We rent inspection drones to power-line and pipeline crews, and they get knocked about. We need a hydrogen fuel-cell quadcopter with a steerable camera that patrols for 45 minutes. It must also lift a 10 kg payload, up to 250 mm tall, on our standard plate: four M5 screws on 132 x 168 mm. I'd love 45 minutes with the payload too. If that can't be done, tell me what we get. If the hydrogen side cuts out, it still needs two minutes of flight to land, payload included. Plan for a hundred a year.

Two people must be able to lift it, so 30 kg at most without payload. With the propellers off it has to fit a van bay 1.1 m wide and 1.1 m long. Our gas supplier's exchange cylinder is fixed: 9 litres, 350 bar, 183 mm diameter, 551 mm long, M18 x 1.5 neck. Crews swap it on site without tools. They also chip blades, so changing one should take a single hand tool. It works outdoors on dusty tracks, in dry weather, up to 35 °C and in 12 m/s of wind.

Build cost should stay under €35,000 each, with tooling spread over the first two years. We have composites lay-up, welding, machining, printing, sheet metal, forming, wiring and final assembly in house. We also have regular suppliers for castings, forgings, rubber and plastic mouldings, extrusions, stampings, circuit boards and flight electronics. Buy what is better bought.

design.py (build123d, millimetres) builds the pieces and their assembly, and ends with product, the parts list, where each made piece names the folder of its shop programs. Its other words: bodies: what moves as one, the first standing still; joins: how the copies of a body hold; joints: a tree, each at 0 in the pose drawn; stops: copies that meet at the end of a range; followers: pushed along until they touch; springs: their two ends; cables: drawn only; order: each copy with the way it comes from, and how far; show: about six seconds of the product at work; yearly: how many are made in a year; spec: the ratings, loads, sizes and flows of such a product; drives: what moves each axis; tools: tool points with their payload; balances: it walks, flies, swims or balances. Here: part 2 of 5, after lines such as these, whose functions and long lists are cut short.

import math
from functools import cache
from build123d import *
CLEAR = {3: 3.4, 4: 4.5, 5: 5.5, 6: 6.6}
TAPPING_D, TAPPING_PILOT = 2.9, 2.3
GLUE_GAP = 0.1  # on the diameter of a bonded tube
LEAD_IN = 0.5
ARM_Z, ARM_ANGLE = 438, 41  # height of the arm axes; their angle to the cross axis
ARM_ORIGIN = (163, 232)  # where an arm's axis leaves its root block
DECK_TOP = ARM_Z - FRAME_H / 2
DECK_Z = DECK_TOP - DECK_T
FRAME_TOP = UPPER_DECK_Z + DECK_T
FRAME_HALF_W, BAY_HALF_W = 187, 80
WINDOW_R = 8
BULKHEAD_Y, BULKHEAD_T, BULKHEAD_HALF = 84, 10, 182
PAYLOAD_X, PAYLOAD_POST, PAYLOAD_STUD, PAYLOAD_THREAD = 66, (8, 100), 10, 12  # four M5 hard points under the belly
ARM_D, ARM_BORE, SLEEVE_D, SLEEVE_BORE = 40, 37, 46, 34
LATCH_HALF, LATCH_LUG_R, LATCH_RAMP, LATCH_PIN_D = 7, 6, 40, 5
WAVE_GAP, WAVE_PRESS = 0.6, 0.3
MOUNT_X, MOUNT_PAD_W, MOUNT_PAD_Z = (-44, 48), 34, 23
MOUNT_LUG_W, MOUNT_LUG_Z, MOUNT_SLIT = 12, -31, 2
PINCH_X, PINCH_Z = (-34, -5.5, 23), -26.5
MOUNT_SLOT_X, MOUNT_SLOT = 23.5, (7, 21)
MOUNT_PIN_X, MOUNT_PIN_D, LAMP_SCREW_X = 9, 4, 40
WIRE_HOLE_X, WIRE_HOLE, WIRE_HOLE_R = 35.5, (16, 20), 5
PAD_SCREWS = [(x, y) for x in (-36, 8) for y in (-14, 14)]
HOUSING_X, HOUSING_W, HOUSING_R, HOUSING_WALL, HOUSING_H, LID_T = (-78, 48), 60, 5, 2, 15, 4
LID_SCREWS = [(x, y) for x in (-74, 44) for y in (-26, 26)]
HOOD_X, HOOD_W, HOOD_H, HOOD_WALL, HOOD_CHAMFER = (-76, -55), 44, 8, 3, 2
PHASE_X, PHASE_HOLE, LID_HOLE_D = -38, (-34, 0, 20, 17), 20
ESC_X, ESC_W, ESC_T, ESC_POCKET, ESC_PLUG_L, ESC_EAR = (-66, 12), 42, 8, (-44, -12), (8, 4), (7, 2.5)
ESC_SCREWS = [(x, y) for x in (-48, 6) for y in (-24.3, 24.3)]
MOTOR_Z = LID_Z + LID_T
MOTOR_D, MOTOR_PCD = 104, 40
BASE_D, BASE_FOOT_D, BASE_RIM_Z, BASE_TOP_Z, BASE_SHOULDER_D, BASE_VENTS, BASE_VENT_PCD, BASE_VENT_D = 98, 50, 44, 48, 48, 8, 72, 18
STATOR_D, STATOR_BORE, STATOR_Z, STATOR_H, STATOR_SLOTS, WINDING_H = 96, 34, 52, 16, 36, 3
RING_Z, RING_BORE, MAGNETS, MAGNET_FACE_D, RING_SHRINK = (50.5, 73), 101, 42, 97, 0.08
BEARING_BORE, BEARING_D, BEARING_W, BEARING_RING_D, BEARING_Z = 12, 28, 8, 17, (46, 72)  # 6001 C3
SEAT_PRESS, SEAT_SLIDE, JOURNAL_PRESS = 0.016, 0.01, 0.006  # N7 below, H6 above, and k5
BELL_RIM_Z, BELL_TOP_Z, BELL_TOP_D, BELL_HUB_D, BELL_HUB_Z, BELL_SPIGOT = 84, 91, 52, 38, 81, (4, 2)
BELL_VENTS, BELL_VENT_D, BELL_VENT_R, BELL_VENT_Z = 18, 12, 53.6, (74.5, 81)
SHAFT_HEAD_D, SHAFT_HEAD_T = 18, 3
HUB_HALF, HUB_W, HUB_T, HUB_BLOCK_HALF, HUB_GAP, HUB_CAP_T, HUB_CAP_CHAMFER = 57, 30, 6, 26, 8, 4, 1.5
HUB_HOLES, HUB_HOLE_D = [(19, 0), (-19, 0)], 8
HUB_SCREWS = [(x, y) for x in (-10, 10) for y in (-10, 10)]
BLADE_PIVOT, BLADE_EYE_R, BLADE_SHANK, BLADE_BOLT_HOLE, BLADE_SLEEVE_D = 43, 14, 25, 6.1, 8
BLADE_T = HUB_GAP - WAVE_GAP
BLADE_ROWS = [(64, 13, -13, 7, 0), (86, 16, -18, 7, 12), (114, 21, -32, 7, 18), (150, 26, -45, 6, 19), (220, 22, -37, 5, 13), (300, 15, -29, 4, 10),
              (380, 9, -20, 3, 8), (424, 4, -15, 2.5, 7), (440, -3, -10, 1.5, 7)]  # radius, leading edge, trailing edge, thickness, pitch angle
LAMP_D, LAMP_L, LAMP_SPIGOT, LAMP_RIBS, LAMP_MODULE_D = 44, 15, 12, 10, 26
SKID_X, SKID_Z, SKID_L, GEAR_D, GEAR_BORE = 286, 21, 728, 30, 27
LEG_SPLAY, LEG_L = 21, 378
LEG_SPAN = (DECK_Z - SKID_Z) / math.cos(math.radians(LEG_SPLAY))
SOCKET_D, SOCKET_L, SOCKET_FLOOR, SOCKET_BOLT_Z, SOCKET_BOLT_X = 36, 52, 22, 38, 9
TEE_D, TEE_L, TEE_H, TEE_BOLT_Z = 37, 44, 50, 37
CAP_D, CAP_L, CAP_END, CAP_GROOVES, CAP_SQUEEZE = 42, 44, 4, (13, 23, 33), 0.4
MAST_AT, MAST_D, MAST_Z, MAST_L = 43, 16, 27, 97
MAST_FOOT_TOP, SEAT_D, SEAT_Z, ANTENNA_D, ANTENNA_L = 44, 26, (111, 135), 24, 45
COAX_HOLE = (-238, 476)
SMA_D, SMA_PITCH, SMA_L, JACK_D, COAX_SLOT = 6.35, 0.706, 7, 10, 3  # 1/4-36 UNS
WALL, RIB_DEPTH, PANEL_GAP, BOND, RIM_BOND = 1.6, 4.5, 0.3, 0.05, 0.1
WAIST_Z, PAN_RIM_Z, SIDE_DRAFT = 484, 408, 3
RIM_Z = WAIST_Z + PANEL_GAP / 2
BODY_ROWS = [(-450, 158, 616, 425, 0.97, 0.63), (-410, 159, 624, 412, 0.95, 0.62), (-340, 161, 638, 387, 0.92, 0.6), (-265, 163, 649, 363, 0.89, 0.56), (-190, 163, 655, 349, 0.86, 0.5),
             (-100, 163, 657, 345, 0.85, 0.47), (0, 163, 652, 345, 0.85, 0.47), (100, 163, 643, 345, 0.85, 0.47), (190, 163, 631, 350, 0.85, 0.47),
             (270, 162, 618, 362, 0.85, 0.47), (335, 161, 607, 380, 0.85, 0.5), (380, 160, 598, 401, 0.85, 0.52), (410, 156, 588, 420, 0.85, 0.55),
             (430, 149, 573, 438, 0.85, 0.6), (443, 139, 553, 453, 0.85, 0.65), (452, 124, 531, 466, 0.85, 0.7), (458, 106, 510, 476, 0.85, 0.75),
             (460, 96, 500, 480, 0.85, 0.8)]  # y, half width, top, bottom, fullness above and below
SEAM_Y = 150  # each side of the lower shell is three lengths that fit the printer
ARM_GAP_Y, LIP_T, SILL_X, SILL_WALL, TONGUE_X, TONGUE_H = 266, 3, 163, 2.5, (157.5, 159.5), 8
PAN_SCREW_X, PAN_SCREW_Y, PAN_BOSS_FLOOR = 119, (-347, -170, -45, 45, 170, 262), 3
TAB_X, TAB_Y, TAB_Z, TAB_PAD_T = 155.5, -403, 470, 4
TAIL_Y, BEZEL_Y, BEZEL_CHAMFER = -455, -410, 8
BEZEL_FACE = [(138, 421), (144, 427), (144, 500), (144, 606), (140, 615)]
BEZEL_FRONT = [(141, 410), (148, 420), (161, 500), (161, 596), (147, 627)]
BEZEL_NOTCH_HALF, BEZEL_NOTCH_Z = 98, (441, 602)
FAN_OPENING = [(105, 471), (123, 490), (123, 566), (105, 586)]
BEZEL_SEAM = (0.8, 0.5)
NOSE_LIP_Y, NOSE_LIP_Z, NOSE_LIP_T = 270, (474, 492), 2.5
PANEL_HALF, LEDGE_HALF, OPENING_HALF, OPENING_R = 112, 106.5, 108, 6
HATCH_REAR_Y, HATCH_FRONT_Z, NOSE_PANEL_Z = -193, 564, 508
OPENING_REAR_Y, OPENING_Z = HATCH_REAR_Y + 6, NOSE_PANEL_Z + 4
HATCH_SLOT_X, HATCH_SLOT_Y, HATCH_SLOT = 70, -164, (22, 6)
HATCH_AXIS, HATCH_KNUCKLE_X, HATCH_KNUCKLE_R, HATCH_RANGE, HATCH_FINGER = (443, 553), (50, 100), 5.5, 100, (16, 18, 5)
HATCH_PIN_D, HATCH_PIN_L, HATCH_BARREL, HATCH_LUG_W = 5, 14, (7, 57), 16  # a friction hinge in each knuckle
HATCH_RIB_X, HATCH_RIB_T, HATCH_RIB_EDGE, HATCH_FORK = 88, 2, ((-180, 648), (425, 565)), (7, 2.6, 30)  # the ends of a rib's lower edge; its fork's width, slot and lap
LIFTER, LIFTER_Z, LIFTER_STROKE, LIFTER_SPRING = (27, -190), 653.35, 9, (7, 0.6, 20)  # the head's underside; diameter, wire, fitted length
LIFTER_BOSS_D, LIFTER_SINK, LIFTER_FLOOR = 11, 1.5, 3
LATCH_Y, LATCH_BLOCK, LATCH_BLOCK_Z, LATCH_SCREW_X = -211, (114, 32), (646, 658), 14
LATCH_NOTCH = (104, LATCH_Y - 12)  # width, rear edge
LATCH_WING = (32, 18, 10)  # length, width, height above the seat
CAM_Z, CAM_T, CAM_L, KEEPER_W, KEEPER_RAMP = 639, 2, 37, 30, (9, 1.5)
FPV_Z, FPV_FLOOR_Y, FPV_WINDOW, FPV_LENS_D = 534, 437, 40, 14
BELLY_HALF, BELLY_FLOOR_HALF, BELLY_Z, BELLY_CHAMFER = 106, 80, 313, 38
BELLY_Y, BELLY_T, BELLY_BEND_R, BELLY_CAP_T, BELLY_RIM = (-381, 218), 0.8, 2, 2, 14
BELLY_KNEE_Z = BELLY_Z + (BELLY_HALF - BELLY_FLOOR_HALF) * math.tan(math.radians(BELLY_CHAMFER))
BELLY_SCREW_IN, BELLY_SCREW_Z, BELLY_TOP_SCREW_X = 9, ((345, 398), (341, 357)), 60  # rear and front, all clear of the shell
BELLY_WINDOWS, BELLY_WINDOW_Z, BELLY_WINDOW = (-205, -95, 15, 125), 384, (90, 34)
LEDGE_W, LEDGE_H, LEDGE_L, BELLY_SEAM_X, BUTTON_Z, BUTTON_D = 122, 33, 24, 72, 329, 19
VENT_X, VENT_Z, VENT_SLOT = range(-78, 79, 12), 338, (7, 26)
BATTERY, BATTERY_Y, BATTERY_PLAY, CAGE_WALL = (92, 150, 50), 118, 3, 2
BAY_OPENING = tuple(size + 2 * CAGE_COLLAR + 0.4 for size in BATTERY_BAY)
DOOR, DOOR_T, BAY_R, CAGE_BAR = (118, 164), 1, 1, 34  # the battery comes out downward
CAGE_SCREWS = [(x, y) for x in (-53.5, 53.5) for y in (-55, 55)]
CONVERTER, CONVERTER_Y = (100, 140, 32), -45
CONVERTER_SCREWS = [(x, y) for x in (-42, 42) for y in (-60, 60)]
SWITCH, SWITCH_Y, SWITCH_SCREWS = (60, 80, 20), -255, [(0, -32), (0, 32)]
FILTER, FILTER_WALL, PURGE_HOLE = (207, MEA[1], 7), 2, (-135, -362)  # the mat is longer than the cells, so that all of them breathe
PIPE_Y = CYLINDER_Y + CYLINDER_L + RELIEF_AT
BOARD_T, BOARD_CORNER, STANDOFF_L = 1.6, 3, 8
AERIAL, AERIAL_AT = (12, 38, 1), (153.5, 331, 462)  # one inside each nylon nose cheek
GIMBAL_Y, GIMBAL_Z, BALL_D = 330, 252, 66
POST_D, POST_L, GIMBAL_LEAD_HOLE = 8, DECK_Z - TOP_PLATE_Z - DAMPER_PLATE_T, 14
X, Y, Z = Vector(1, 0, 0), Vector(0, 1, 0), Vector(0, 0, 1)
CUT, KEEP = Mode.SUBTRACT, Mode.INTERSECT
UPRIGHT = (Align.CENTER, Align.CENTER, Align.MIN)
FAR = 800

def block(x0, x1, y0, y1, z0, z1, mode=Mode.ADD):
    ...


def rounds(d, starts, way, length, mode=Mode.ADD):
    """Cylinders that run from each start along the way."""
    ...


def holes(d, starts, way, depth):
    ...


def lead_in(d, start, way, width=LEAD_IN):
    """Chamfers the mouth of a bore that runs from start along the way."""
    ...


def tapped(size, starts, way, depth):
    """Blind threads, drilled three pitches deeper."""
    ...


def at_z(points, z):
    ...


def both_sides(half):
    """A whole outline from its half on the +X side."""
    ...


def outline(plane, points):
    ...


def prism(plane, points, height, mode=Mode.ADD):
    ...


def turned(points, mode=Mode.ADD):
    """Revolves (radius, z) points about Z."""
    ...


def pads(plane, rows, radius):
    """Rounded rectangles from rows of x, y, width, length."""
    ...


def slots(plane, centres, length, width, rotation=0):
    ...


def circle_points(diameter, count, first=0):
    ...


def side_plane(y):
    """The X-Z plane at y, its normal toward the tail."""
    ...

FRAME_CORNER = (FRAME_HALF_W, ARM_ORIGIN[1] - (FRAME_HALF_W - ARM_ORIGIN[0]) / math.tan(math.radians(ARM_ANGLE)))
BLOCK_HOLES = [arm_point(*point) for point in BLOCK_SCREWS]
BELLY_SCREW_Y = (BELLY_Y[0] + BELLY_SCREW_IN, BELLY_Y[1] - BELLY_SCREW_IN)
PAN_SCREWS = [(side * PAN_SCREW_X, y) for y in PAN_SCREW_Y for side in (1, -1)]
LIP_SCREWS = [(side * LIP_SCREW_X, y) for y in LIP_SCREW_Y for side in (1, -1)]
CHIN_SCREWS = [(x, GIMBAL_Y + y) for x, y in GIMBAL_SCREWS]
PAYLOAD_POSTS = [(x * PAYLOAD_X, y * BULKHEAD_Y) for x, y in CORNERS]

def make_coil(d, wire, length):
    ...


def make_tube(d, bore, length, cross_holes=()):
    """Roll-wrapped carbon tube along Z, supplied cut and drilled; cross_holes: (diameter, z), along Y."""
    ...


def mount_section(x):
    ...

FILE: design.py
def make_motor_mount():
    half = SLEEVE_D / 2
    with BuildPart() as mount:
        extrude(mount_section(MOUNT_X[0]), MOUNT_X[1] - MOUNT_X[0])
        block(*MOUNT_X, -half, half, MOUNT_PAD_Z, FAR, CUT)
        lead_in(ARM_D + GLUE_GAP, (MOUNT_X[0], 0, 0), X)
        block(*MOUNT_X, -MOUNT_SLIT / 2, MOUNT_SLIT / 2, MOUNT_LUG_Z, 0, CUT)
        extrude(slots(Plane.XZ, [(side * MOUNT_SLOT_X, 0) for side in (1, -1)], MOUNT_SLOT[1], MOUNT_SLOT[0], 90), half, both=True, mode=CUT)
        extrude(pads(Plane.XY, [(WIRE_HOLE_X, 0, *WIRE_HOLE)], WIRE_HOLE_R), MOUNT_PAD_Z, mode=CUT)
        holes(MOUNT_PIN_D, [(side * MOUNT_PIN_X, -half, 0) for side in (1, -1)], Y, SLEEVE_D)
        holes(CLEAR[3], [(LAMP_SCREW_X, -half, 0)], Y, SLEEVE_D)
        holes(CLEAR[3], [(x, 0, PINCH_Z) for x in PINCH_X], Y, MOUNT_LUG_W / 2)
        holes(3, [(x, 0, PINCH_Z) for x in PINCH_X], -Y, MOUNT_LUG_W / 2)
        holes(3, at_z(PAD_SCREWS, MOUNT_PAD_Z), -Z, MOUNT_PAD_Z)
    return mount.part


HOUSING_ROW = (sum(HOUSING_X) / 2, 0, HOUSING_X[1] - HOUSING_X[0], HOUSING_W)


def make_controller_housing():
    with BuildPart() as housing:
        extrude(pads(Plane.XY, [HOUSING_ROW], HOUSING_R), HOUSING_H)
        with BuildSketch(Plane.XY.offset(HOUSING_WALL)) as room:
            with Locations(HOUSING_ROW[:2]):
                Rectangle(HOUSING_ROW[2] - 2 * HOUSING_WALL, HOUSING_W - 2 * HOUSING_WALL)
            with Locations(*LID_SCREWS):
                Circle(4, mode=CUT)
            fillet(room.vertices(), 4.5)
        extrude(amount=HOUSING_H, mode=CUT)
        extrude(pads(Plane.XY, [(WIRE_HOLE_X, 0, *WIRE_HOLE)], WIRE_HOLE_R), HOUSING_WALL, mode=CUT)
        holes(CLEAR[3], PAD_SCREWS, Z, HOUSING_WALL)
        holes(CLEAR[3], LID_SCREWS, Z, HOUSING_H)
    return housing.part


MOTOR_SCREWS = circle_points(MOTOR_PCD, 4, 45)
COUNTERSINK_D = 9.2  # ISO 10642 M4


def make_controller_lid():
    """The motor's seat and the speed controller's heat sink; the hood covers the capacitors."""
    hood = (sum(HOOD_X) / 2, 0, HOOD_X[1] - HOOD_X[0], HOOD_W)
    with BuildPart() as lid:
        extrude(pads(Plane.XY, [HOUSING_ROW], HOUSING_R), LID_T)
        extrude(pads(Plane.XY, [hood], HOUSING_R), LID_T + HOOD_H)
        chamfer(lid.faces().sort_by(Axis.Z)[-1].edges(), HOOD_CHAMFER)
        extrude(pads(Plane.XY, [(*hood[:2], hood[2] - 2 * HOOD_WALL, hood[3] - 2 * HOOD_WALL)], 4.5), LID_T + HOOD_H - HOOD_WALL, mode=CUT)
        holes(LID_HOLE_D, [(0, 0)], Z, LID_T)
        extrude(pads(Plane.XY, [PHASE_HOLE], 4.5), LID_T, mode=CUT)
        holes(3, LID_SCREWS + ESC_SCREWS, Z, LID_T)
        with Locations(*[Location((x, y, 0), (180, 0, 0)) for x, y in MOTOR_SCREWS]):
            CounterSinkHole(CLEAR[4] / 2, COUNTERSINK_D / 2, LID_T, 90)
    return lid.part


def make_wire_grommet():
    """Lines the hole through the housing's floor and the mount; its lip lies on z = 0."""
    oval = lambda more: pads(Plane.XY, [(0, 0, WIRE_HOLE[0] + 2 * more, WIRE_HOLE[1] + 2 * more)], WIRE_HOLE_R + more)
    with BuildPart() as grommet:
        extrude(oval(1.5), 1)
        extrude(oval(0.1), -8)
        extrude(oval(-1), 8, both=True, mode=CUT)
    return grommet.part


def make_speed_controller():
    """Screwed under the lid on a heat pad. The phase plug lies in its pocket; the supply, CAN and lamp plugs are at its end."""
    (start, end), (phase_plug, supply_plug) = ESC_POCKET, ESC_PLUG_L
    with BuildPart() as esc:
        block(*ESC_X, -ESC_W / 2, ESC_W / 2, -ESC_T, 0)
        rounds(10, [(sum(HOOD_X) / 2, -16, 2)], Y, 32)  # bus capacitors
        rounds(ESC_EAR[0], ESC_SCREWS, -Z, ESC_EAR[1])
        holes(CLEAR[3], ESC_SCREWS, -Z, ESC_T)
        block(start, end, -10, 10, 1 - ESC_T, 0, CUT)
        block(end - phase_plug, end, -8.5, 8.5, 1 - ESC_T, -1)
        block(ESC_X[1], ESC_X[1] + supply_plug, -8.5, 12.5, 1 - ESC_T, -1)
    return esc.part


def make_lamp_lens():
    """Along X from the mount's end, with a ribbed dome and a light pipe that points at the ground."""
    with BuildPart() as lens:
        with BuildSketch(Plane.XY):
            with BuildLine():
                Polyline((2, LAMP_D / 2 - 2), (0, LAMP_D / 2 - 2), (0, ARM_D / 2 - 0.1), (-LAMP_SPIGOT, ARM_D / 2 - 0.1), (-LAMP_SPIGOT, 0), (LAMP_L - 1, 0))
                RadiusArc((LAMP_L - 1, 0), (2, LAMP_D / 2 - 2), -24)
            make_face()
        revolve(axis=Axis.X)
        rounds(LAMP_D, [(0, 0, 0)], X, 4)
        with BuildSketch(Plane.YZ.offset(3)):
            with PolarLocations(15, LAMP_RIBS):
                Rectangle(11, 2.5)
        extrude(amount=LAMP_L - 4, taper=2)
        rounds(7, [(4.5, 0, -18)], -Z, 17)
        holes(LAMP_MODULE_D - 2, [(-LAMP_SPIGOT, 0, 0)], X, LAMP_SPIGOT + 4)
        holes(LAMP_MODULE_D + 1, [(-LAMP_SPIGOT, 0, 0)], X, LAMP_SPIGOT - 1)
        block(-LAMP_SPIGOT, -3, -WIRE_HOLE[1] / 2 - 1, WIRE_HOLE[1] / 2 + 1, 0, ARM_D, CUT)
        holes(TAPPING_PILOT, [(LAMP_SCREW_X - MOUNT_X[1], -ARM_D / 2, 0)], Y, ARM_D)
    return lens.part


def make_lamp_module():
    with BuildPart() as lamp:
        Cylinder(LAMP_MODULE_D / 2, BOARD_T, align=UPRIGHT)
        with Locations(*at_z(circle_points(16, 3), BOARD_T)):
            Box(5, 5, 1.6, align=UPRIGHT)
    return lamp.part


# ---- Motor; z counts from the arm's axis
SEAT_R, SLIDE_R, STEM_R, STEM_TOP = (BEARING_D - SEAT_PRESS) / 2, (BEARING_D + SEAT_SLIDE) / 2, STATOR_BORE / 2 - 0.02, BEARING_Z[1] + BEARING_W
BASE_OUTSIDE = [(BASE_FOOT_D / 2, MOTOR_Z), (BASE_FOOT_D / 2, BASE_RIM_Z + 1), (BASE_D / 2, BASE_RIM_Z + 1), (BASE_D / 2, BASE_TOP_Z), (BASE_SHOULDER_D / 2, BASE_TOP_Z),
                (BASE_SHOULDER_D / 2, STATOR_Z), (STEM_R, STATOR_Z), (STEM_R, STEM_TOP - LEAD_IN), (STEM_R - LEAD_IN, STEM_TOP)]
BASE_INSIDE = [(SLIDE_R + LEAD_IN, STEM_TOP), (SLIDE_R, STEM_TOP - LEAD_IN), (SLIDE_R, BEARING_Z[1] - WAVE_GAP), (SEAT_R - 1.5, BEARING_Z[1] - WAVE_GAP), (SEAT_R - 1.5, BEARING_Z[0] + BEARING_W),
               (SEAT_R, BEARING_Z[0] + BEARING_W), (SEAT_R, MOTOR_Z + LEAD_IN), (SEAT_R + LEAD_IN, MOTOR_Z)]
BASE_VENT_POINTS = circle_points(BASE_VENT_PCD, BASE_VENTS)


def make_motor_base():
    """The lower bearing takes the thrust. The upper one slides in its seat, on a spring washer that preloads both."""
    with BuildPart() as base:
        turned(BASE_OUTSIDE + BASE_INSIDE)
        holes(BASE_VENT_D, at_z(BASE_VENT_POINTS, MOTOR_Z), Z, BASE_TOP_Z - MOTOR_Z)
        holes(4, at_z(MOTOR_SCREWS, MOTOR_Z), Z, STATOR_Z - MOTOR_Z)
    return base.part


def make_stator():
    with BuildPart() as stator:
        with BuildSketch(Plane.XY.offset(STATOR_Z)):
            Circle(STATOR_D / 2)
            with PolarLocations(STATOR_D / 2, STATOR_SLOTS, 180 / STATOR_SLOTS):
                Rectangle(4, 2, mode=CUT)
            with PolarLocations(26, 6):
                Circle(5.5, mode=CUT)
            Circle(STATOR_BORE / 2, mode=CUT)
        extrude(amount=STATOR_H)
        with BuildSketch(Plane.XY.offset(STATOR_Z - WINDING_H)):
            with PolarLocations(40, STATOR_SLOTS):
                Rectangle(11, 5.5)
        extrude(amount=STATOR_H + 2 * WINDING_H)
    return stator.part


def make_magnet_ring():
    with BuildPart() as ring:
        turned([(RING_BORE / 2, RING_Z[0]), (MOTOR_D / 2, RING_Z[0]), (MOTOR_D / 2, RING_Z[1]), (RING_BORE / 2, RING_Z[1])])
        with BuildSketch(Plane.XY.offset(STATOR_Z)):
            with PolarLocations(MAGNET_FACE_D / 2 + 1.25, MAGNETS):
                Rectangle(2.5, 6)
        extrude(amount=STATOR_H)
    return ring.part


BELL_FOOT_Z, BELL_RIM_IN, SPIGOT_R, BELL_ROOF_Z = RING_Z[1] - BELL_SPIGOT[0], RING_BORE / 2 - BELL_SPIGOT[1], (RING_BORE + RING_SHRINK) / 2, BELL_VENT_Z[1] + 1
BELL_PROFILE = [(BEARING_BORE / 2, BELL_TOP_Z), (BELL_TOP_D / 2, BELL_TOP_Z), (MOTOR_D / 2, BELL_RIM_Z), (MOTOR_D / 2, RING_Z[1]), (SPIGOT_R, RING_Z[1]), (SPIGOT_R, BELL_FOOT_Z + LEAD_IN),
                (SPIGOT_R - LEAD_IN, BELL_FOOT_Z), (BELL_RIM_IN, BELL_FOOT_Z), (BELL_RIM_IN, BELL_ROOF_Z), (BELL_HUB_D / 2 + 14, BELL_ROOF_Z), (BELL_HUB_D / 2 + 14, BELL_ROOF_Z + 4),
                (BELL_HUB_D / 2, BELL_ROOF_Z + 4), (BELL_HUB_D / 2, BELL_HUB_Z), (BEARING_RING_D / 2 - 0.5, BELL_HUB_Z), (BEARING_RING_D / 2 - 0.5, STEM_TOP), (BEARING_BORE / 2, STEM_TOP)]


def make_motor_bell():
    """The magnet ring is shrunk on its unbroken spigot, which runs 1 mm above the stator. The vents pump air through the windings; the rotor is balanced to G 6.3 as a whole."""
    with BuildPart() as bell:
        turned(BELL_PROFILE)
        holes(BELL_VENT_D, at_z(circle_points(2 * BELL_VENT_R, BELL_VENTS), BELL_VENT_Z[0]), Z, BELL_VENT_Z[1] - BELL_VENT_Z[0])
        holes(4, at_z(HUB_SCREWS, BELL_HUB_Z), Z, BELL_TOP_Z - BELL_HUB_Z)
    return bell.part


SHAFT_END_Z, SHAFT_PRESS, SHAFT_THREAD_DEPTH = BEARING_Z[0] + 0.3, 0.03, 10
JOURNAL_R = (BEARING_BORE + JOURNAL_PRESS) / 2
SHAFT_PROFILE = [(0, SHAFT_END_Z), (BEARING_BORE / 2 - 0.5, SHAFT_END_Z), (JOURNAL_R, SHAFT_END_Z + 0.5), (JOURNAL_R, BEARING_Z[1] + BEARING_W),
                 ((BEARING_BORE + SHAFT_PRESS) / 2, BEARING_Z[1] + BEARING_W + 1), ((BEARING_BORE + SHAFT_PRESS) / 2, BELL_TOP_Z), (SHAFT_HEAD_D / 2 - 0.03, BELL_TOP_Z),
                 (SHAFT_HEAD_D / 2 - 0.03, BELL_TOP_Z + SHAFT_HEAD_T - 0.5), (SHAFT_HEAD_D / 2 - 0.53, BELL_TOP_Z + SHAFT_HEAD_T), (0, BELL_TOP_Z + SHAFT_HEAD_T)]


def make_motor_shaft():
    """Its head takes the thrust, and centres the propeller hub."""
    with BuildPart() as shaft:
        turned(SHAFT_PROFILE)
        tapped(5, [(0, 0, SHAFT_END_Z)], Z, SHAFT_THREAD_DEPTH)
    return shaft.part


def make_ring(bore, d, height):
    with BuildPart() as ring:
        turned([(bore / 2, 0), (d / 2, 0), (d / 2, height), (bore / 2, height)])
    return ring.part


SPACER, SHAFT_WASHER = (12.1, 15, BEARING_Z[1] - BEARING_Z[0] - BEARING_W), (5.5, 16, 2)  # bore, diameter, length


SPACER_COLLAR = (24, 2)  # centres the spacer in the base until the shaft is in


def make_bearing_spacer():
    (bore, _, length), (d, width) = SPACER, SPACER_COLLAR
    with BuildPart() as spacer:
        add(make_ring(*SPACER))
        with Locations((0, 0, (length - width) / 2)):
            add(make_ring(bore, d, width))
    return spacer.part


def make_shaft_washer():
    return make_ring(*SHAFT_WASHER)


# ---- Propeller
BLADE_BOLTS = [(side * BLADE_PIVOT, 0) for side in (1, -1)]


def make_propeller_hub():
    with BuildPart() as hub:
        extrude(slots(Plane.XY, [(0, 0)], 2 * HUB_HALF, HUB_W), HUB_T)
        block(-HUB_BLOCK_HALF, HUB_BLOCK_HALF, -HUB_W / 2, HUB_W / 2, HUB_T, HUB_T + HUB_GAP)
        holes(SHAFT_HEAD_D, [(0, 0)], Z, HUB_T + HUB_GAP)
        lead_in(SHAFT_HEAD_D, (0, 0, 0), Z)
        holes(CLEAR[4], HUB_SCREWS, Z, HUB_T + HUB_GAP)
        holes(HUB_HOLE_D, HUB_HOLES, Z, HUB_T + HUB_GAP)
        holes(6, BLADE_BOLTS, Z, HUB_T)
    return hub.part


def make_propeller_cap():
    with BuildPart() as cap:
        extrude(slots(Plane.XY, [(0, 0)], 2 * HUB_HALF, HUB_W), HUB_CAP_T)
        chamfer(cap.faces().sort_by(Axis.Z)[-1].edges(), HUB_CAP_CHAMFER)
        with Locations(*at_z(HUB_SCREWS, HUB_CAP_T)):
            CounterSinkHole(CLEAR[4] / 2, COUNTERSINK_D / 2, HUB_CAP_T, 90)
        holes(BLADE_BOLT_HOLE, BLADE_BOLTS, Z, HUB_CAP_T)
    return cap.part


def aerofoil(radius, lead, trail, thickness, angle, hand):
    chord, camber = lead - trail, min(angle, 10) * (lead - trail) / 250
    plane = Plane.YZ.offset(radius - BLADE_PIVOT)
    point = lambda u, v: plane.from_local_coords(Vector(hand * u, v).rotate(Axis.Z, hand * angle) + Y * (BLADE_T / 2))
    return Wire([Edge.make_bezier(point(lead, 0), point(lead, (camber + side * thickness) * 0.7), point(trail + chord * 0.35, camber + side * thickness * 0.6), point(trail, 0)) for side in (1, -1)])


def make_blade(hand):
    with BuildPart() as blade:
        with BuildSketch():
            Circle(BLADE_EYE_R)
            Rectangle(BLADE_SHANK, 2 * BLADE_EYE_R, align=(Align.MIN, Align.CENTER))
        extrude(amount=BLADE_T)
        add(Solid.make_loft([aerofoil(*row, hand) for row in BLADE_ROWS]))
        holes(BLADE_SLEEVE_D + 0.1, [(0, 0)], Z, BLADE_T)
    return blade.part


def make_curved_washer(bore, d, t):
    """A curved spring washer, higher than the gap in which it sits."""
    r, low, rise = d / 2, -WAVE_PRESS / 2, WAVE_GAP + WAVE_PRESS
    with BuildPart() as washer:
        with BuildSketch(Plane.XZ):
            with BuildLine():
                arcs = [ThreePointArc((-r - 0.1, z), (0, z + rise - t), (r + 0.1, z)) for z in (low, low + t)]
                for end in (0, 1):
                    Line(arcs[0] @ end, arcs[1] @ end)
            make_face()
        extrude(amount=r + 1, both=True)
        Cylinder(r, 4 * rise, mode=KEEP)
        Cylinder(bore / 2, 4 * rise, mode=CUT)
    return washer.part


def make_wave_washer(bore, d, t, waves):
    """A bearing's preload washer, higher than the gap in which it sits."""
    def strip(share):
        z = (WAVE_GAP + WAVE_PRESS - t) * math.sin(math.pi * share) ** 2 - WAVE_PRESS / 2
        return outline(Plane.XZ.rotated((0, 0, share * 360 / waves)), [(bore / 2, z), (d / 2, z), (d / 2, z + t), (bore / 2, z + t)])
    with BuildPart() as wave:
        loft([strip(k / 8) for k in range(9)])
    with BuildPart() as washer:
        with PolarLocations(0, waves):
            add(wave.part)
    return washer.part


# ---- Landing gear; Z runs up the leg
DECK_PLANE = Plane.XY.rotated((0, LEG_SPLAY, 0))  # the deck's underside, as the socket sees it
SOCKET_HOLES = [DECK_PLANE.x_dir * (side * SOCKET_BOLT_X) for side in (1, -1)]
SOCKET_THREAD_DEPTH = 12.5


def make_leg_socket():
    with BuildPart() as socket:
        rounds(SOCKET_D, [(0, 0, -SOCKET_L)], Z, SOCKET_L + SOCKET_D)
        split(bisect_by=DECK_PLANE, keep=Keep.BOTTOM)
        holes(GEAR_D + GLUE_GAP, [(0, 0, -SOCKET_L)], Z, SOCKET_L - SOCKET_FLOOR)
        lead_in(GEAR_D + GLUE_GAP, (0, 0, -SOCKET_L), Z)
        holes(CLEAR[4], [(0, -SOCKET_D, -SOCKET_BOLT_Z)], Y, 2 * SOCKET_D)
        tapped(5, SOCKET_HOLES, -DECK_PLANE.z_dir, SOCKET_THREAD_DEPTH)
    return socket.part


LEG_FOOT_Z = LEG_SPAN - SOCKET_FLOOR - LEG_L  # the tube's lower end above the skid's axis


def make_leg_tube():
    return make_tube(GEAR_D, GEAR_BORE, LEG_L, [(4.1, TEE_BOLT_Z - LEG_FOOT_Z), (4.1, LEG_L + SOCKET_FLOOR - SOCKET_BOLT_Z)])


def make_skid_tee():
    with BuildPart() as tee:
        rounds(TEE_D, [(0, -TEE_L / 2, 0)], Y, TEE_L)
        rounds(SOCKET_D, [(0, 0, 0)], Z, TEE_H)
        rounds(10, [(0, -TEE_D / 2, TEE_BOLT_Z)], Y, TEE_D)
        holes(GEAR_D + 2 * GLUE_GAP, [(0, -TEE_L / 2, 0)], Y, TEE_L)
        holes(GEAR_D + 2 * GLUE_GAP, [(0, 0, LEG_FOOT_Z)], Z, TEE_H)
        for mouth, way in (((0, 0, TEE_H), -Z), ((0, TEE_L / 2, 0), -Y), ((0, -TEE_L / 2, 0), Y)):
            lead_in(GEAR_D + 2 * GLUE_GAP, mouth, way)
        holes(CLEAR[4], [(0, -TEE_D / 2, TEE_BOLT_Z)], Y, TEE_D)
    return tee.part


def make_skid_cap():
    with BuildPart() as cap:
        Cylinder(CAP_D / 2, CAP_L, align=UPRIGHT)
        fillet(cap.edges().filter_by(GeomType.CIRCLE), 2)
        for z in CAP_GROOVES:
            with Locations((0, 0, z)):
                Torus(CAP_D / 2 + 0.5, 2, mode=CUT)
        holes(GEAR_D - CAP_SQUEEZE, [(0, 0, CAP_END)], Z, CAP_L)
        lead_in(GEAR_D - CAP_SQUEEZE, (0, 0, CAP_L), -Z)
    return cap.part


# ---- Antenna masts; z counts from the arm's axis
def make_mast_foot():
    with BuildPart() as foot:
        turned([(0, 18), (13, 18), (13, 24), (10, 30), (10, MAST_FOOT_TOP), (0, MAST_FOOT_TOP)])
        holes(SLEEVE_D, [(-SLEEVE_D, 0, 0)], X, 2 * SLEEVE_D)
        holes(MAST_D + 2 * GLUE_GAP, [(0, 0, MAST_Z)], Z, MAST_FOOT_TOP)
        lead_in(MAST_D + 2 * GLUE_GAP, (0, 0, MAST_FOOT_TOP), -Z)
        holes(CLEAR[4], [(0, 0)], Z, MAST_Z)
    return foot.part


COAX_Z = SEAT_Z[1] - 7


def make_antenna_seat():
    with BuildPart() as seat:
        turned([(0, SEAT_Z[0]), (SEAT_D / 2, SEAT_Z[0]), (SEAT_D / 2, SEAT_Z[0] + 4), (SEAT_D / 2 - 1, SEAT_Z[0] + 5), (SEAT_D / 2 - 1, SEAT_Z[1] - 10), (SEAT_D / 2, SEAT_Z[1] - 9), (SEAT_D / 2, SEAT_Z[1]), (0, SEAT_Z[1])])
        holes(MAST_D + 2 * GLUE_GAP, [(0, 0, MAST_Z + MAST_L)], -Z, MAST_L)
        lead_in(MAST_D + 2 * GLUE_GAP, (0, 0, SEAT_Z[0]), Z)
        holes(JACK_D + 2 * GLUE_GAP, [(0, 0)], Z, SEAT_Z[1])
        extrude(slots(Plane.YZ, [(0, SEAT_Z[1])], 2 * (SEAT_Z[1] - COAX_Z) + COAX_SLOT, COAX_SLOT, 90), -SEAT_D, mode=CUT)  # open above, for the jack's lead
    return seat.part


def make_antenna():
    with BuildPart() as antenna:
        Cylinder(ANTENNA_D / 2, ANTENNA_L, align=UPRIGHT)
        fillet(antenna.faces().sort_by(Axis.Z)[-1].edges(), 2)
        holes(SMA_D, [(0, 0)], Z, SMA_L + 1)
    return antenna.part


def make_antenna_jack():
    with BuildPart() as jack:
        rounds(JACK_D, [(0, 0)], -Z, JACK_D)
        rounds(SMA_D, [(0, 0)], Z, SMA_L)
    return jack.part


# ---- Shell, in the aircraft's coordinates
def body_section(y, half, top, bottom, above, below):
    lean = math.tan(math.radians(SIDE_DRAFT))
    return Wire([Edge.make_bezier((side * half, y, WAIST_Z), (side * (half - lean * full * abs(z - WAIST_Z)), y, WAIST_Z + full * (z - WAIST_Z)), (side * (half - lean * abs(z - WAIST_Z)), y, z),
                                  (side * full * half, y, z), (0, y, z)) for z, full in ((top, above), (bottom, below)) for side in (1, -1)])


@cache
def skin(depth):
    """The body's solid, depth inside its outer face."""
    sections, last = [], len(BODY_ROWS) - 1
    for k, (y, *sizes, above, below) in enumerate(BODY_ROWS):
        before, after = BODY_ROWS[max(k - 1, 0)], BODY_ROWS[min(k + 1, last)]
        slopes = [(after[i] - before[i]) / (after[0] - before[0]) for i in (1, 2, 3)]
        back = depth if k in (0, last) else -depth * math.sin(math.atan(slopes[1]))
        sizes = [size - slope * back - way * depth * math.hypot(1, slope) for size, slope, way in zip(sizes, slopes, (1, 1, -1))]
        sections.append(body_section(y - back, *sizes, above, below))
    return Solid.make_loft(sections)


def outside_of(depth, boxes):
    """What lies in the boxes and less than depth under the skin."""
    with BuildPart() as layer:
        for box in boxes:
            block(*box)
        add(skin(depth), mode=CUT)
    return layer.part


def bezel_section(y, inset):
    share = (y - TAIL_Y) / (BEZEL_Y - TAIL_Y)
    half = [Vector(*a) + (Vector(*b) - Vector(*a)) * share for a, b in zip(BEZEL_FACE, BEZEL_FRONT)]
    moves = [(-0.5, 1), (-1, 0.5), (-1, 0), (-1, -0.5), (-0.5, -1)]
    return outline(side_plane(y), both_sides([(p.X + dx * inset, p.Y + dz * inset) for p, (dx, dz) in zip(half, moves)]))


def tail_section(inset):
    """The body's section where it meets the bezel."""
    y, half, top, bottom, *fullness = BODY_ROWS[1]
    return Face(body_section(y, half - inset, top - inset, bottom + inset, *fullness))


def make_tail_bezel():
    """Frames the fans. Its tongue goes under the cowl, and its two bosses are screwed to the cheeks."""
    (_, low), (side, _), (_, high) = BEZEL_FACE[0], BEZEL_FACE[2], BEZEL_FACE[-1]
    with BuildPart() as tongue:
        extrude(tail_section(WALL + 0.6), 8, dir=Y)
        block(-FAR, FAR, -FAR, 0, 0, WAIST_Z + 20, CUT)
    with BuildPart() as bezel:
        loft([bezel_section(TAIL_Y, 0), bezel_section(BEZEL_Y, 0)], ruled=True)
        loft([bezel_section(TAIL_Y + WALL, BEZEL_CHAMFER + 1), bezel_section(TAIL_Y + 2 * BEZEL_CHAMFER, WALL + 0.6), bezel_section(BEZEL_Y - WALL, WALL + 0.6)], ruled=True, mode=CUT)
        add(tongue.part)
        extrude(tail_section(2 * WALL + 1), 10, both=True, mode=CUT)
        for z, way in ((high, 1), (low, -1)):
            prism(Plane.YZ.offset(-BEZEL_NOTCH_HALF), [(TAIL_Y - 1, z - way * (BEZEL_CHAMFER + 1)), (TAIL_Y + 2 * BEZEL_CHAMFER, z + way * BEZEL_CHAMFER), (TAIL_Y - 1, z + way * BEZEL_CHAMFER)], 2 * BEZEL_NOTCH_HALF, CUT)
        for way in (1, -1):
            prism(Plane.XY.offset(BEZEL_NOTCH_Z[0]), [(way * (side - BEZEL_CHAMFER - 1), TAIL_Y - 1), (way * (side + BEZEL_CHAMFER), TAIL_Y + 2 * BEZEL_CHAMFER), (way * (side + BEZEL_CHAMFER), TAIL_Y - 1)], BEZEL_NOTCH_Z[1] - BEZEL_NOTCH_Z[0], CUT)
            block(way * (TAB_X - 8), way * TAB_X, BEZEL_Y - 8, TAB_Y + 5, TAB_Z - 5, TAB_Z + 5)
            holes(TAPPING_PILOT, [(way * TAB_X, TAB_Y, TAB_Z)], X * -way, 8)
        prism(side_plane(TAIL_Y + 5), both_sides(FAN_OPENING), 10, CUT)
        block(-FAR, FAR, TAIL_Y, TAIL_Y + BEZEL_SEAM[1], WAIST_Z - BEZEL_SEAM[0] / 2, WAIST_Z + BEZEL_SEAM[0] / 2, CUT)  # the waist seam runs on across the face
    return bezel.part


def hatch_opening():
    """In plan, with the notch for the latch's seat."""
    with BuildSketch(Plane.XY.offset(OPENING_Z)) as opening:
        Polygon(*both_sides([(LATCH_NOTCH[0] / 2, LATCH_NOTCH[1]), (LATCH_NOTCH[0] / 2, OPENING_REAR_Y), (OPENING_HALF, OPENING_REAR_Y), (OPENING_HALF, FAR)]), align=None)
        fillet(opening.vertices(), OPENING_R)
    return opening.sketch


def make_cowl():
    with BuildPart() as cowl:
        add(outside_of(WALL, [(-FAR, FAR, BEZEL_Y + PANEL_GAP, FAR, RIM_Z + RIM_BOND, FAR)]))
        add(skin(0), mode=KEEP)
        extrude(hatch_opening(), FAR, mode=CUT)
    return cowl.part


def sill(hand):
    """A quarter of the cowl's footing, with the flange that is screwed to the upper deck; turned about, it serves the opposite corner."""
    inside, top = SILL_X - SILL_WALL, FRAME_TOP + LIP_T
    section = [(inside, FRAME_TOP), (SILL_X, FRAME_TOP), (SILL_X, RIM_Z), (TONGUE_X[1], RIM_Z), (TONGUE_X[1], RIM_Z + TONGUE_H), (TONGUE_X[0], RIM_Z + TONGUE_H), (TONGUE_X[0], RIM_Z - 2), (inside, RIM_Z - 5)]
    with BuildPart() as strip:
        prism(side_plane(ARM_GAP_Y), section, ARM_GAP_Y - BOND)
        prism(Plane.XY.offset(FRAME_TOP), [(SILL_X, BOND), (FRAME_HALF_W, BOND), FRAME_CORNER, ARM_ORIGIN], LIP_T)
        holes(CLEAR[3], [(x, y, top) for x, y in LIP_SCREWS if x > 0 and y > 0], -Z, LIP_T)
        holes(8.6, [(*BLOCK_HOLES[0], top)], -Z, LIP_T)
        extrude(slots(Plane.YZ, [(-COAX_HOLE[0], FRAME_TOP)], 2 * (COAX_HOLE[1] - FRAME_TOP) + 4, 4, 90), SILL_X, mode=CUT)  # open below, so that the shell lifts off the antenna's lead
        if hand < 0:
            mirror(about=Plane.YZ, mode=Mode.REPLACE)
    return strip.part


def make_right_sill():
    return sill(1)


def make_left_sill():
    return sill(-1)

@cache
def lower_side(side):
    """One side of the lower shell, with its posts, and the ledge that the chin panel is bonded to."""
    screws, between = [(x, y) for x, y in PAN_SCREWS if x * side > 0], lambda x0, x1: (side * x0, side * x1)
    with BuildPart() as shell:
        add(outside_of(WALL, [(*between(LEDGE_HALF, FAR), BEZEL_Y, FAR, 0, WAIST_Z - PANEL_GAP / 2)]))
        add(outside_of(RIB_DEPTH, [(*between(LEDGE_HALF, PANEL_HALF + 4), BELLY_Y[1] - 2, FAR, 0, WAIST_Z - 14)]))
        block(-FAR, FAR, -ARM_GAP_Y - PANEL_GAP, ARM_GAP_Y + PANEL_GAP, PAN_RIM_Z, FAR, CUT)
        rounds(11, at_z(screws, DECK_Z), -Z, 100)
        extrude(pads(Plane.YZ.offset(side * AERIAL_AT[0]), [(*AERIAL_AT[1:], *AERIAL[:2])], 1), side * 20)
        add(skin(0), mode=KEEP)
        add(outside_of(WALL + BOND, [(-PANEL_HALF, PANEL_HALF, BELLY_Y[1] + 0.5, FAR, 0, FAR)]), mode=CUT)
        rounds(9, [(side * TAB_X, TAB_Y, TAB_Z)], X * side, TAB_PAD_T)
        holes(CLEAR[3], [(side * TAB_X, TAB_Y, TAB_Z)], X * side, TAB_PAD_T)
        for end, y in zip((-1, 1), BELLY_SCREW_Y):
            block(*between(BELLY_HALF, BELLY_HALF + 3.5), y - 4, y + 4, 0, DECK_TOP, CUT)  # passes the belly's screws
            holes(SOCKET_D + 1, [(side * SKID_X, end * BULKHEAD_Y, SKID_Z)], Z.rotate(Axis.Y, -side * LEG_SPLAY), LEG_SPAN + 10)
        holes(7.5, at_z(screws, DECK_Z - PAN_BOSS_FLOOR), -Z, 100)
        holes(CLEAR[3], at_z(screws, DECK_Z), -Z, PAN_BOSS_FLOOR)
        holes(8, [(*PURGE_HOLE, ARM_Z)], -Z, 100)
    return shell.part


def length_of(side, y0, y1):
    with BuildPart() as piece:
        add(lower_side(side))
        block(-FAR, FAR, y0, y1, 0, FAR, KEEP)
    return piece.part


def make_right_tail_cheek():
    return length_of(1, -FAR, -SEAM_Y - PANEL_GAP)


def make_left_tail_cheek():
    return length_of(-1, -FAR, -SEAM_Y - PANEL_GAP)


def make_right_nose_cheek():
    return length_of(1, SEAM_Y + PANEL_GAP, FAR)


def make_left_nose_cheek():
    return length_of(-1, SEAM_Y + PANEL_GAP, FAR)


def make_right_fairing():
    return length_of(1, -SEAM_Y, SEAM_Y)


def make_left_fairing():
    return length_of(-1, -SEAM_Y, SEAM_Y)


PANEL_EDGE, LID_IN, LID_OUT = PANEL_HALF - PANEL_GAP, -BOND, -BOND - WALL  # hatch and nose panel lie on the cowl
HATCH_SLOTS = [(side * HATCH_SLOT_X, HATCH_SLOT_Y) for side in (1, -1)]


def nose_lip(low, high):
    """One of the two beads that meet at the waist round the nose."""
    with BuildPart() as lip:
        add(outside_of(LID_IN, [(-FAR, FAR, NOSE_LIP_Y, FAR, low, high)]))
        add(skin(-NOSE_LIP_T), mode=KEEP)
    return lip.part


def make_upper_lip():
    return nose_lip(RIM_Z + RIM_BOND, NOSE_LIP_Z[1])


def make_lower_lip():
    return nose_lip(NOSE_LIP_Z[0], WAIST_Z - PANEL_GAP / 2)


def make_hatch():
    with BuildPart() as hatch:
        add(outside_of(LID_IN, [(-PANEL_HALF, PANEL_HALF, HATCH_REAR_Y, FAR, HATCH_FRONT_Z, FAR)]))
        add(skin(LID_OUT), mode=KEEP)
        extrude(slots(Plane.XY, HATCH_SLOTS, *HATCH_SLOT), FAR, mode=CUT)  # vents at the bay's highest point
    return hatch.part


HATCH_RIB_ROOM = [*HATCH_RIB_EDGE, *[(y, FAR) for y, _ in reversed(HATCH_RIB_EDGE)]]


def make_hatch_rib():
    """Bonded on edge under the hatch with polyurethane; it carries the hinges' friction to the hand. X runs along the body, Y upward."""
    plane = Plane.YZ.offset(HATCH_RIB_X + HATCH_RIB_T / 2)
    roof = plane.to_local_coords(section(skin(0), plane))
    with BuildPart() as rib:
        with BuildSketch():
            Polygon(*HATCH_RIB_ROOM, align=None)
            add(roof, mode=KEEP)
        extrude(amount=HATCH_RIB_T)
    return rib.part


def make_hatch_hinge():
    """A strip bonded under the hatch's front edge, with two knuckles, a fork for each rib, and the fingers that stop it when open."""
    (y, z), (x0, x1), (finger_w, finger_l, finger_t) = HATCH_AXIS, HATCH_KNUCKLE_X, HATCH_FINGER
    (rib_y, rib_z), (fork_w, slot, lap) = HATCH_RIB_EDGE[1], HATCH_FORK
    finger = [tuple(Vector(y, z) + Vector(u, v).rotate(Axis.Z, HATCH_RANGE))[:2] for u, v in ((0, 0), (0, finger_t), (-finger_l, finger_t), (-finger_l, 0))]
    with BuildPart() as hinge:
        add(outside_of(2 * WALL, [(-x1, x1, y - 50, FAR, HATCH_FRONT_Z + 1, HATCH_FRONT_Z + 20)]))
        for start in (x0, -x1):
            prism(Plane.YZ.offset(start), [(y + 4, z), (y - 3, z - 2), (y - 14, z + 16), (y, z + 18)], x1 - x0)
        for x in (HATCH_RIB_X, -HATCH_RIB_X):
            prism(Plane.YZ.offset(x - fork_w / 2), [(rib_y - lap, rib_z), (y, z - 4), (y, FAR), (rib_y - lap, FAR)], fork_w)
            prism(Plane.YZ.offset(x - slot / 2), HATCH_RIB_ROOM, slot, CUT)
        add(skin(0), mode=KEEP)
        rounds(2 * HATCH_KNUCKLE_R, [(x0, y, z), (-x1, y, z)], X, x1 - x0)
        for start in (x0, -x0 - finger_w):
            prism(Plane.YZ.offset(start), finger, finger_w)
        holes(HATCH_BARREL[0] + GLUE_GAP, [(-x1, y, z)], X, 2 * x1)
    return hinge.part


PIN_END_X = OPENING_HALF - PANEL_GAP


def make_hatch_pin():
    with BuildPart() as pin:
        rounds(HATCH_PIN_D, [(0, 0, -HATCH_PIN_L)], Z, HATCH_PIN_L + HATCH_BARREL[1] - 2)
    return pin.part


def make_hinge_barrel():
    with BuildPart() as barrel:
        rounds(HATCH_BARREL[0], [(0, 0)], Z, HATCH_BARREL[1])
        holes(HATCH_PIN_D, [(0, 0)], Z, HATCH_BARREL[1] - 1.5)
    return barrel.part


def make_nose_panel():
    """Holds the pilot's camera behind a square funnel, and the hatch's hinge pins."""
    (y, z), (x0, x1), (finger_w, finger_l, finger_t) = HATCH_AXIS, HATCH_KNUCKLE_X, HATCH_FINGER
    half = FPV_WINDOW / 2
    with BuildPart() as panel:
        add(outside_of(LID_IN, [(-PANEL_HALF, PANEL_HALF, ARM_GAP_Y, FAR, NOSE_PANEL_Z, HATCH_FRONT_Z - PANEL_GAP)]))
        block(-half - 2, half + 2, FPV_FLOOR_Y - 3, FAR, FPV_Z - half - 1.5, FPV_Z + half + 2)
        for side in (1, -1):
            block(side * (x0 - HATCH_LUG_W), side * (x0 - 0.4), y - finger_l - 2, FAR, z - 4, z + 2 * finger_t)
            prism(Plane.YZ.offset(side * (x0 - 5) - 2), [(y - finger_l - 2, z - 4), (y + 6, OPENING_Z + 3), (FAR, OPENING_Z + 3), (FAR, z - 4)], 4)  # rib under the stop
            block(side * (x1 - 8), side * PIN_END_X, y - 10, FAR, z - 20, z + 2 * finger_t)
            block(side * (x0 - 5), side * PIN_END_X, y, FAR, OPENING_Z + 3, z - 20)  # a beam leads the hinge's torque from that rib to the cowl
        add(skin(LID_OUT), mode=KEEP)
        for side in (1, -1):
            for start, end in ((x0 - HATCH_LUG_W, x0 - 0.4), (x1 + 0.4, PIN_END_X)):
                rounds(2 * HATCH_KNUCKLE_R, [(side * start, y, z)], X * side, end - start)
            block(side * (x0 - 0.4), side * (x1 + 0.4), y - 20, FAR, z - HATCH_KNUCKLE_R - 0.5, FAR, CUT)
            block(side * (x0 - 1), side * (x0 + finger_w), y - finger_l - 2, y - 12.5, z + finger_t, z + 2 * finger_t)
            block(side * PIN_END_X, side * FAR, y - 20, FAR, z - HATCH_KNUCKLE_R, z + HATCH_KNUCKLE_R, CUT)
            holes(HATCH_BARREL[0] + 0.4, [(side * x1, y, z)], X * side, PIN_END_X - x1)
            holes(HATCH_PIN_D + GLUE_GAP, [(side * x0, y, z)], X * -side, HATCH_PIN_L)
        loft([pads(side_plane(FPV_FLOOR_Y), [(0, FPV_Z, FPV_LENS_D + 3, FPV_LENS_D + 3)], 2), pads(side_plane(FPV_FLOOR_Y + 9), [(0, FPV_Z, FPV_WINDOW, FPV_WINDOW)], 2),
              pads(side_plane(FPV_FLOOR_Y + 30), [(0, FPV_Z, FPV_WINDOW, FPV_WINDOW)], 2)], ruled=True, mode=CUT)
        holes(FPV_LENS_D + 0.2, [(0, FPV_FLOOR_Y, FPV_Z)], -Y, 3)
    return panel.part


CHIN_REAR_Y, CHIN_HOLES = BELLY_Y[1] + 1, [(POST_D + 1, CHIN_SCREWS), (GIMBAL_LEAD_HOLE, [(0, GIMBAL_Y), (0, PIPE_Y)])]


def make_chin_panel():
    with BuildPart() as panel:
        add(outside_of(WALL, [(-PANEL_EDGE, PANEL_EDGE, CHIN_REAR_Y, FAR, 0, WAIST_Z - 2 * PANEL_GAP)]))
        add(skin(0), mode=KEEP)
        for d, points in CHIN_HOLES:
            holes(d, points, Z, DECK_Z)
    return panel.part


def make_hatch_keeper():
    """Bonded under the hatch with the latch shut; the cam rides up either ramp of its hook and draws the hatch down."""
    tip, half, (run, drop) = LATCH_Y + CAM_L, KEEPER_W / 2, KEEPER_RAMP
    with BuildPart() as keeper:
        prism(Plane.YZ.offset(-half), [(tip - 9, CAM_Z), (tip - 9, CAM_Z - 3), (tip + 7, CAM_Z - 3), (tip + 7, LATCH_BLOCK_Z[0] + 4), (tip + 22, LATCH_BLOCK_Z[0] + 6), (tip + 22, FAR), (tip + 2, FAR), (tip + 2, CAM_Z)], KEEPER_W)
        for side in (1, -1):
            prism(side_plane(tip + 2), [(side * (half - run), CAM_Z), (side * half, CAM_Z - drop), (side * half, CAM_Z)], 11, CUT)
        add(skin(0), mode=KEEP)
    return keeper.part


LIFTER_SEAT_Z = LIFTER_Z - LIFTER_SPRING[2]
LIFTER_GRIP = LIFTER_SPRING[2] + LIFTER_FLOOR + LIFTER_STROKE


def make_latch_seat():
    """A cap bonded on the cowl, with a plug that fills the notch and a boss for the sprung pin that lifts the unlatched hatch."""
    (low, high), front, rear = LATCH_BLOCK_Z, LATCH_Y + LATCH_BLOCK[1] / 2, LATCH_NOTCH[1] + 1
    boss_top, (x, y), r = LIFTER_Z - LIFTER_SINK, LIFTER, LIFTER_BOSS_D / 2
    with BuildPart() as seat:
        extrude(pads(Plane.XY.offset(low), [(0, LATCH_Y, *LATCH_BLOCK)], 4), high - low)
        add(skin(LID_IN), mode=CUT)
        extrude(pads(Plane.XY.offset(low), [(0, (front + rear) / 2, LATCH_NOTCH[0] - 2, front - rear)], OPENING_R), high - low)
        block(x - r, x + r, front, y, low, boss_top)
        rounds(LIFTER_BOSS_D, [(x, y, boss_top)], -Z, boss_top - LIFTER_SEAT_Z + LIFTER_FLOOR)
        holes(LIFTER_SPRING[0] + 0.4, [(x, y, LIFTER_SEAT_Z)], Z, LIFTER_SPRING[2])
        holes(LATCH_PIN_D + 0.3, [(x, y, LIFTER_SEAT_Z)], -Z, LIFTER_FLOOR)
        holes(14.4, [(0, LATCH_Y, low)], Z, high - low)
        holes(TAPPING_PILOT, [(side * LATCH_SCREW_X, LATCH_Y, low) for side in (1, -1)], Z, 9)
    return seat.part


def make_lifter_spring():
    return make_coil(*LIFTER_SPRING)


def make_latch_body():
    with BuildPart() as body:
        extrude(slots(Plane.XY, [(0, 0)], 2 * LATCH_SCREW_X + 10, 18), -2)
        Cylinder(7, LATCH_BLOCK_Z[1] - LATCH_BLOCK_Z[0], align=UPRIGHT)
        holes(8.1, [(0, 0, -2)], Z, 20)
        holes(CLEAR[3], [(side * LATCH_SCREW_X, 0) for side in (1, -1)], -Z, 2)
    return body.part


def make_latch_knob():
    top, cam = LATCH_BLOCK_Z[1] - LATCH_BLOCK_Z[0], CAM_Z - LATCH_BLOCK_Z[0]
    with BuildPart() as knob:
        turned([(0, cam), (6, cam), (6, -2.1), (4, -2.1), (4, top + 0.1), (7, top + 0.1), (7, top + 3), (4, top + 6), (0, top + 6)])
        extrude(slots(Plane.XY.offset(cam), [(0, CAM_L / 2 - 3.5)], CAM_L + 7, 14, 90), CAM_T)
        block(-0.8, 0.8, -8, 8, top + 4, top + 7, CUT)
    return knob.part


def make_latch_wing():
    """Gives the fingers a hold on the knob, which has to pass the seat's bore. A key in the knob's slot takes the torque."""
    top, gap, (length, width, height) = LATCH_BLOCK_Z[1] - LATCH_BLOCK_Z[0], GLUE_GAP / 2, LATCH_WING
    with BuildPart() as wing:
        extrude(slots(Plane.XY.offset(top + 0.5), [(0, 0)], length, width), height - 0.5)
        turned([(0, top), (7 + gap, top), (7 + gap, top + 3), (4 + gap, top + 6), (0, top + 6)], CUT)
        block(-0.7, 0.7, -3.5, 3.5, top + 4.2, top + 8)
    return wing.part


def make_pilot_camera():
    with BuildPart() as camera:
        block(-9.5, 9.5, -9.5, 9.5, -16, 0)
        turned([(0, 0), (FPV_LENS_D / 2, 0), (FPV_LENS_D / 2, 7), (5, 7), (4.5, 6), (0, 7.5)])
    return camera.part


# ---- Belly box, in the aircraft's coordinates
def belly_section(y, inset, top=DECK_Z):
    lean = math.radians(BELLY_CHAMFER)
    half = [(BELLY_FLOOR_HALF - inset * math.tan(lean / 2), BELLY_Z + inset), (BELLY_HALF - inset, BELLY_KNEE_Z + inset * math.tan(math.pi / 4 - lean / 2)), (BELLY_HALF - inset, top)]
    with BuildSketch(side_plane(y)) as section:
        Polygon(*both_sides(half), align=None)
        fillet([v for v in section.vertices() if v.Y < top - 1], max(BELLY_BEND_R + BELLY_T - inset, 1))
    return section.sketch


BELLY_FLOOR_HOLES = [(x, y + at) for points, at in ((CAGE_SCREWS, BATTERY_Y), (CONVERTER_SCREWS, CONVERTER_Y), (SWITCH_SCREWS, SWITCH_Y)) for x, y in points]
BELLY_SIDE_HOLES = [(y, z) for y, heights in zip(BELLY_SCREW_Y, BELLY_SCREW_Z) for z in heights]
BELLY_TOP = DECK_Z - 3  # clears the screw heads under the deck
PAYLOAD_HOLE_D = PAYLOAD_POST[0] + 2


def make_belly():
    front, length = BELLY_Y[1] - BELLY_CAP_T, BELLY_Y[1] - BELLY_Y[0] - 2 * BELLY_CAP_T
    with BuildPart() as belly:
        extrude(belly_section(front, 0, BELLY_TOP), length)
        extrude(belly_section(front, BELLY_T), length, mode=CUT)
        extrude(pads(Plane.YZ, [(y, BELLY_WINDOW_Z, *BELLY_WINDOW) for y in BELLY_WINDOWS], WINDOW_R), BELLY_HALF, both=True, mode=CUT)
        holes(CLEAR[3], [(-BELLY_HALF, y, z) for y, z in BELLY_SIDE_HOLES], X, 2 * BELLY_HALF)
        holes(CLEAR[3], at_z(BELLY_FLOOR_HOLES, BELLY_Z), Z, BELLY_T)
        holes(PAYLOAD_HOLE_D, at_z(PAYLOAD_POSTS, BELLY_Z), Z, BELLY_T)
        extrude(pads(Plane.XY.offset(BELLY_Z), [(0, BATTERY_Y, *BAY_OPENING)], BAY_R), BELLY_T, mode=CUT)
    return belly.part


def belly_cap(y, inward):
    """An end plate with a rim that plugs into the belly, and bosses for the side and deck screws."""
    screw_y, inside = y + inward * BELLY_SCREW_IN, BELLY_HALF - BELLY_T
    with BuildPart() as cap:
        extrude(belly_section(y, BELLY_T), BELLY_RIM, dir=Y * inward)
        extrude(belly_section(y, BELLY_T + 2, DECK_Z - 2), BELLY_RIM, dir=Y * inward, mode=CUT)
        extrude(belly_section(y, 0), BELLY_CAP_T, dir=Y * inward)
        for side in (1, -1):
            sides, top = [(side * inside, screw_y, z) for z in BELLY_SCREW_Z[inward < 0]], [(side * BELLY_TOP_SCREW_X, screw_y, DECK_Z)]
            for starts, way in ((sides, X * -side), (top, -Z)):
                rounds(8, starts, way, 10)
                holes(TAPPING_PILOT, starts, way, 10)
    return cap.part


BUTTON_Y = BELLY_Y[0] - LEDGE_L


def make_belly_rear_cap():
    ledge = (0, BELLY_Z + LEDGE_H / 2)
    with BuildPart() as cap:
        add(belly_cap(BELLY_Y[0], 1))
        extrude(pads(side_plane(BELLY_Y[0]), [(*ledge, LEDGE_W, LEDGE_H)], 7), LEDGE_L)
        extrude(pads(side_plane(BUTTON_Y + 2), [(*ledge, LEDGE_W - 6, LEDGE_H - 6)], 4), -LEDGE_L, mode=CUT)
        holes(BUTTON_D + 0.3, [(0, BUTTON_Y, BUTTON_Z)], Y, 2)
        for side in (1, -1):
            block(side * BELLY_SEAM_X, side * (BELLY_SEAM_X + 1.2), BELLY_Y[0], BELLY_Y[0] + 0.7, BELLY_Z, DECK_Z, CUT)
            block(side * (LEDGE_W / 2 + 1), side * BELLY_SEAM_X, BELLY_Y[0], BELLY_Y[0] + BELLY_CAP_T, BELLY_Z, BELLY_Z + 4, CUT)  # drains
    return cap.part


def make_belly_front_cap():
    with BuildPart() as cap:
        add(belly_cap(BELLY_Y[1], -1))
        extrude(slots(side_plane(BELLY_Y[1]), [(x, VENT_Z) for x in VENT_X], VENT_SLOT[1], VENT_SLOT[0], 90), BELLY_CAP_T, mode=CUT)
    return cap.part
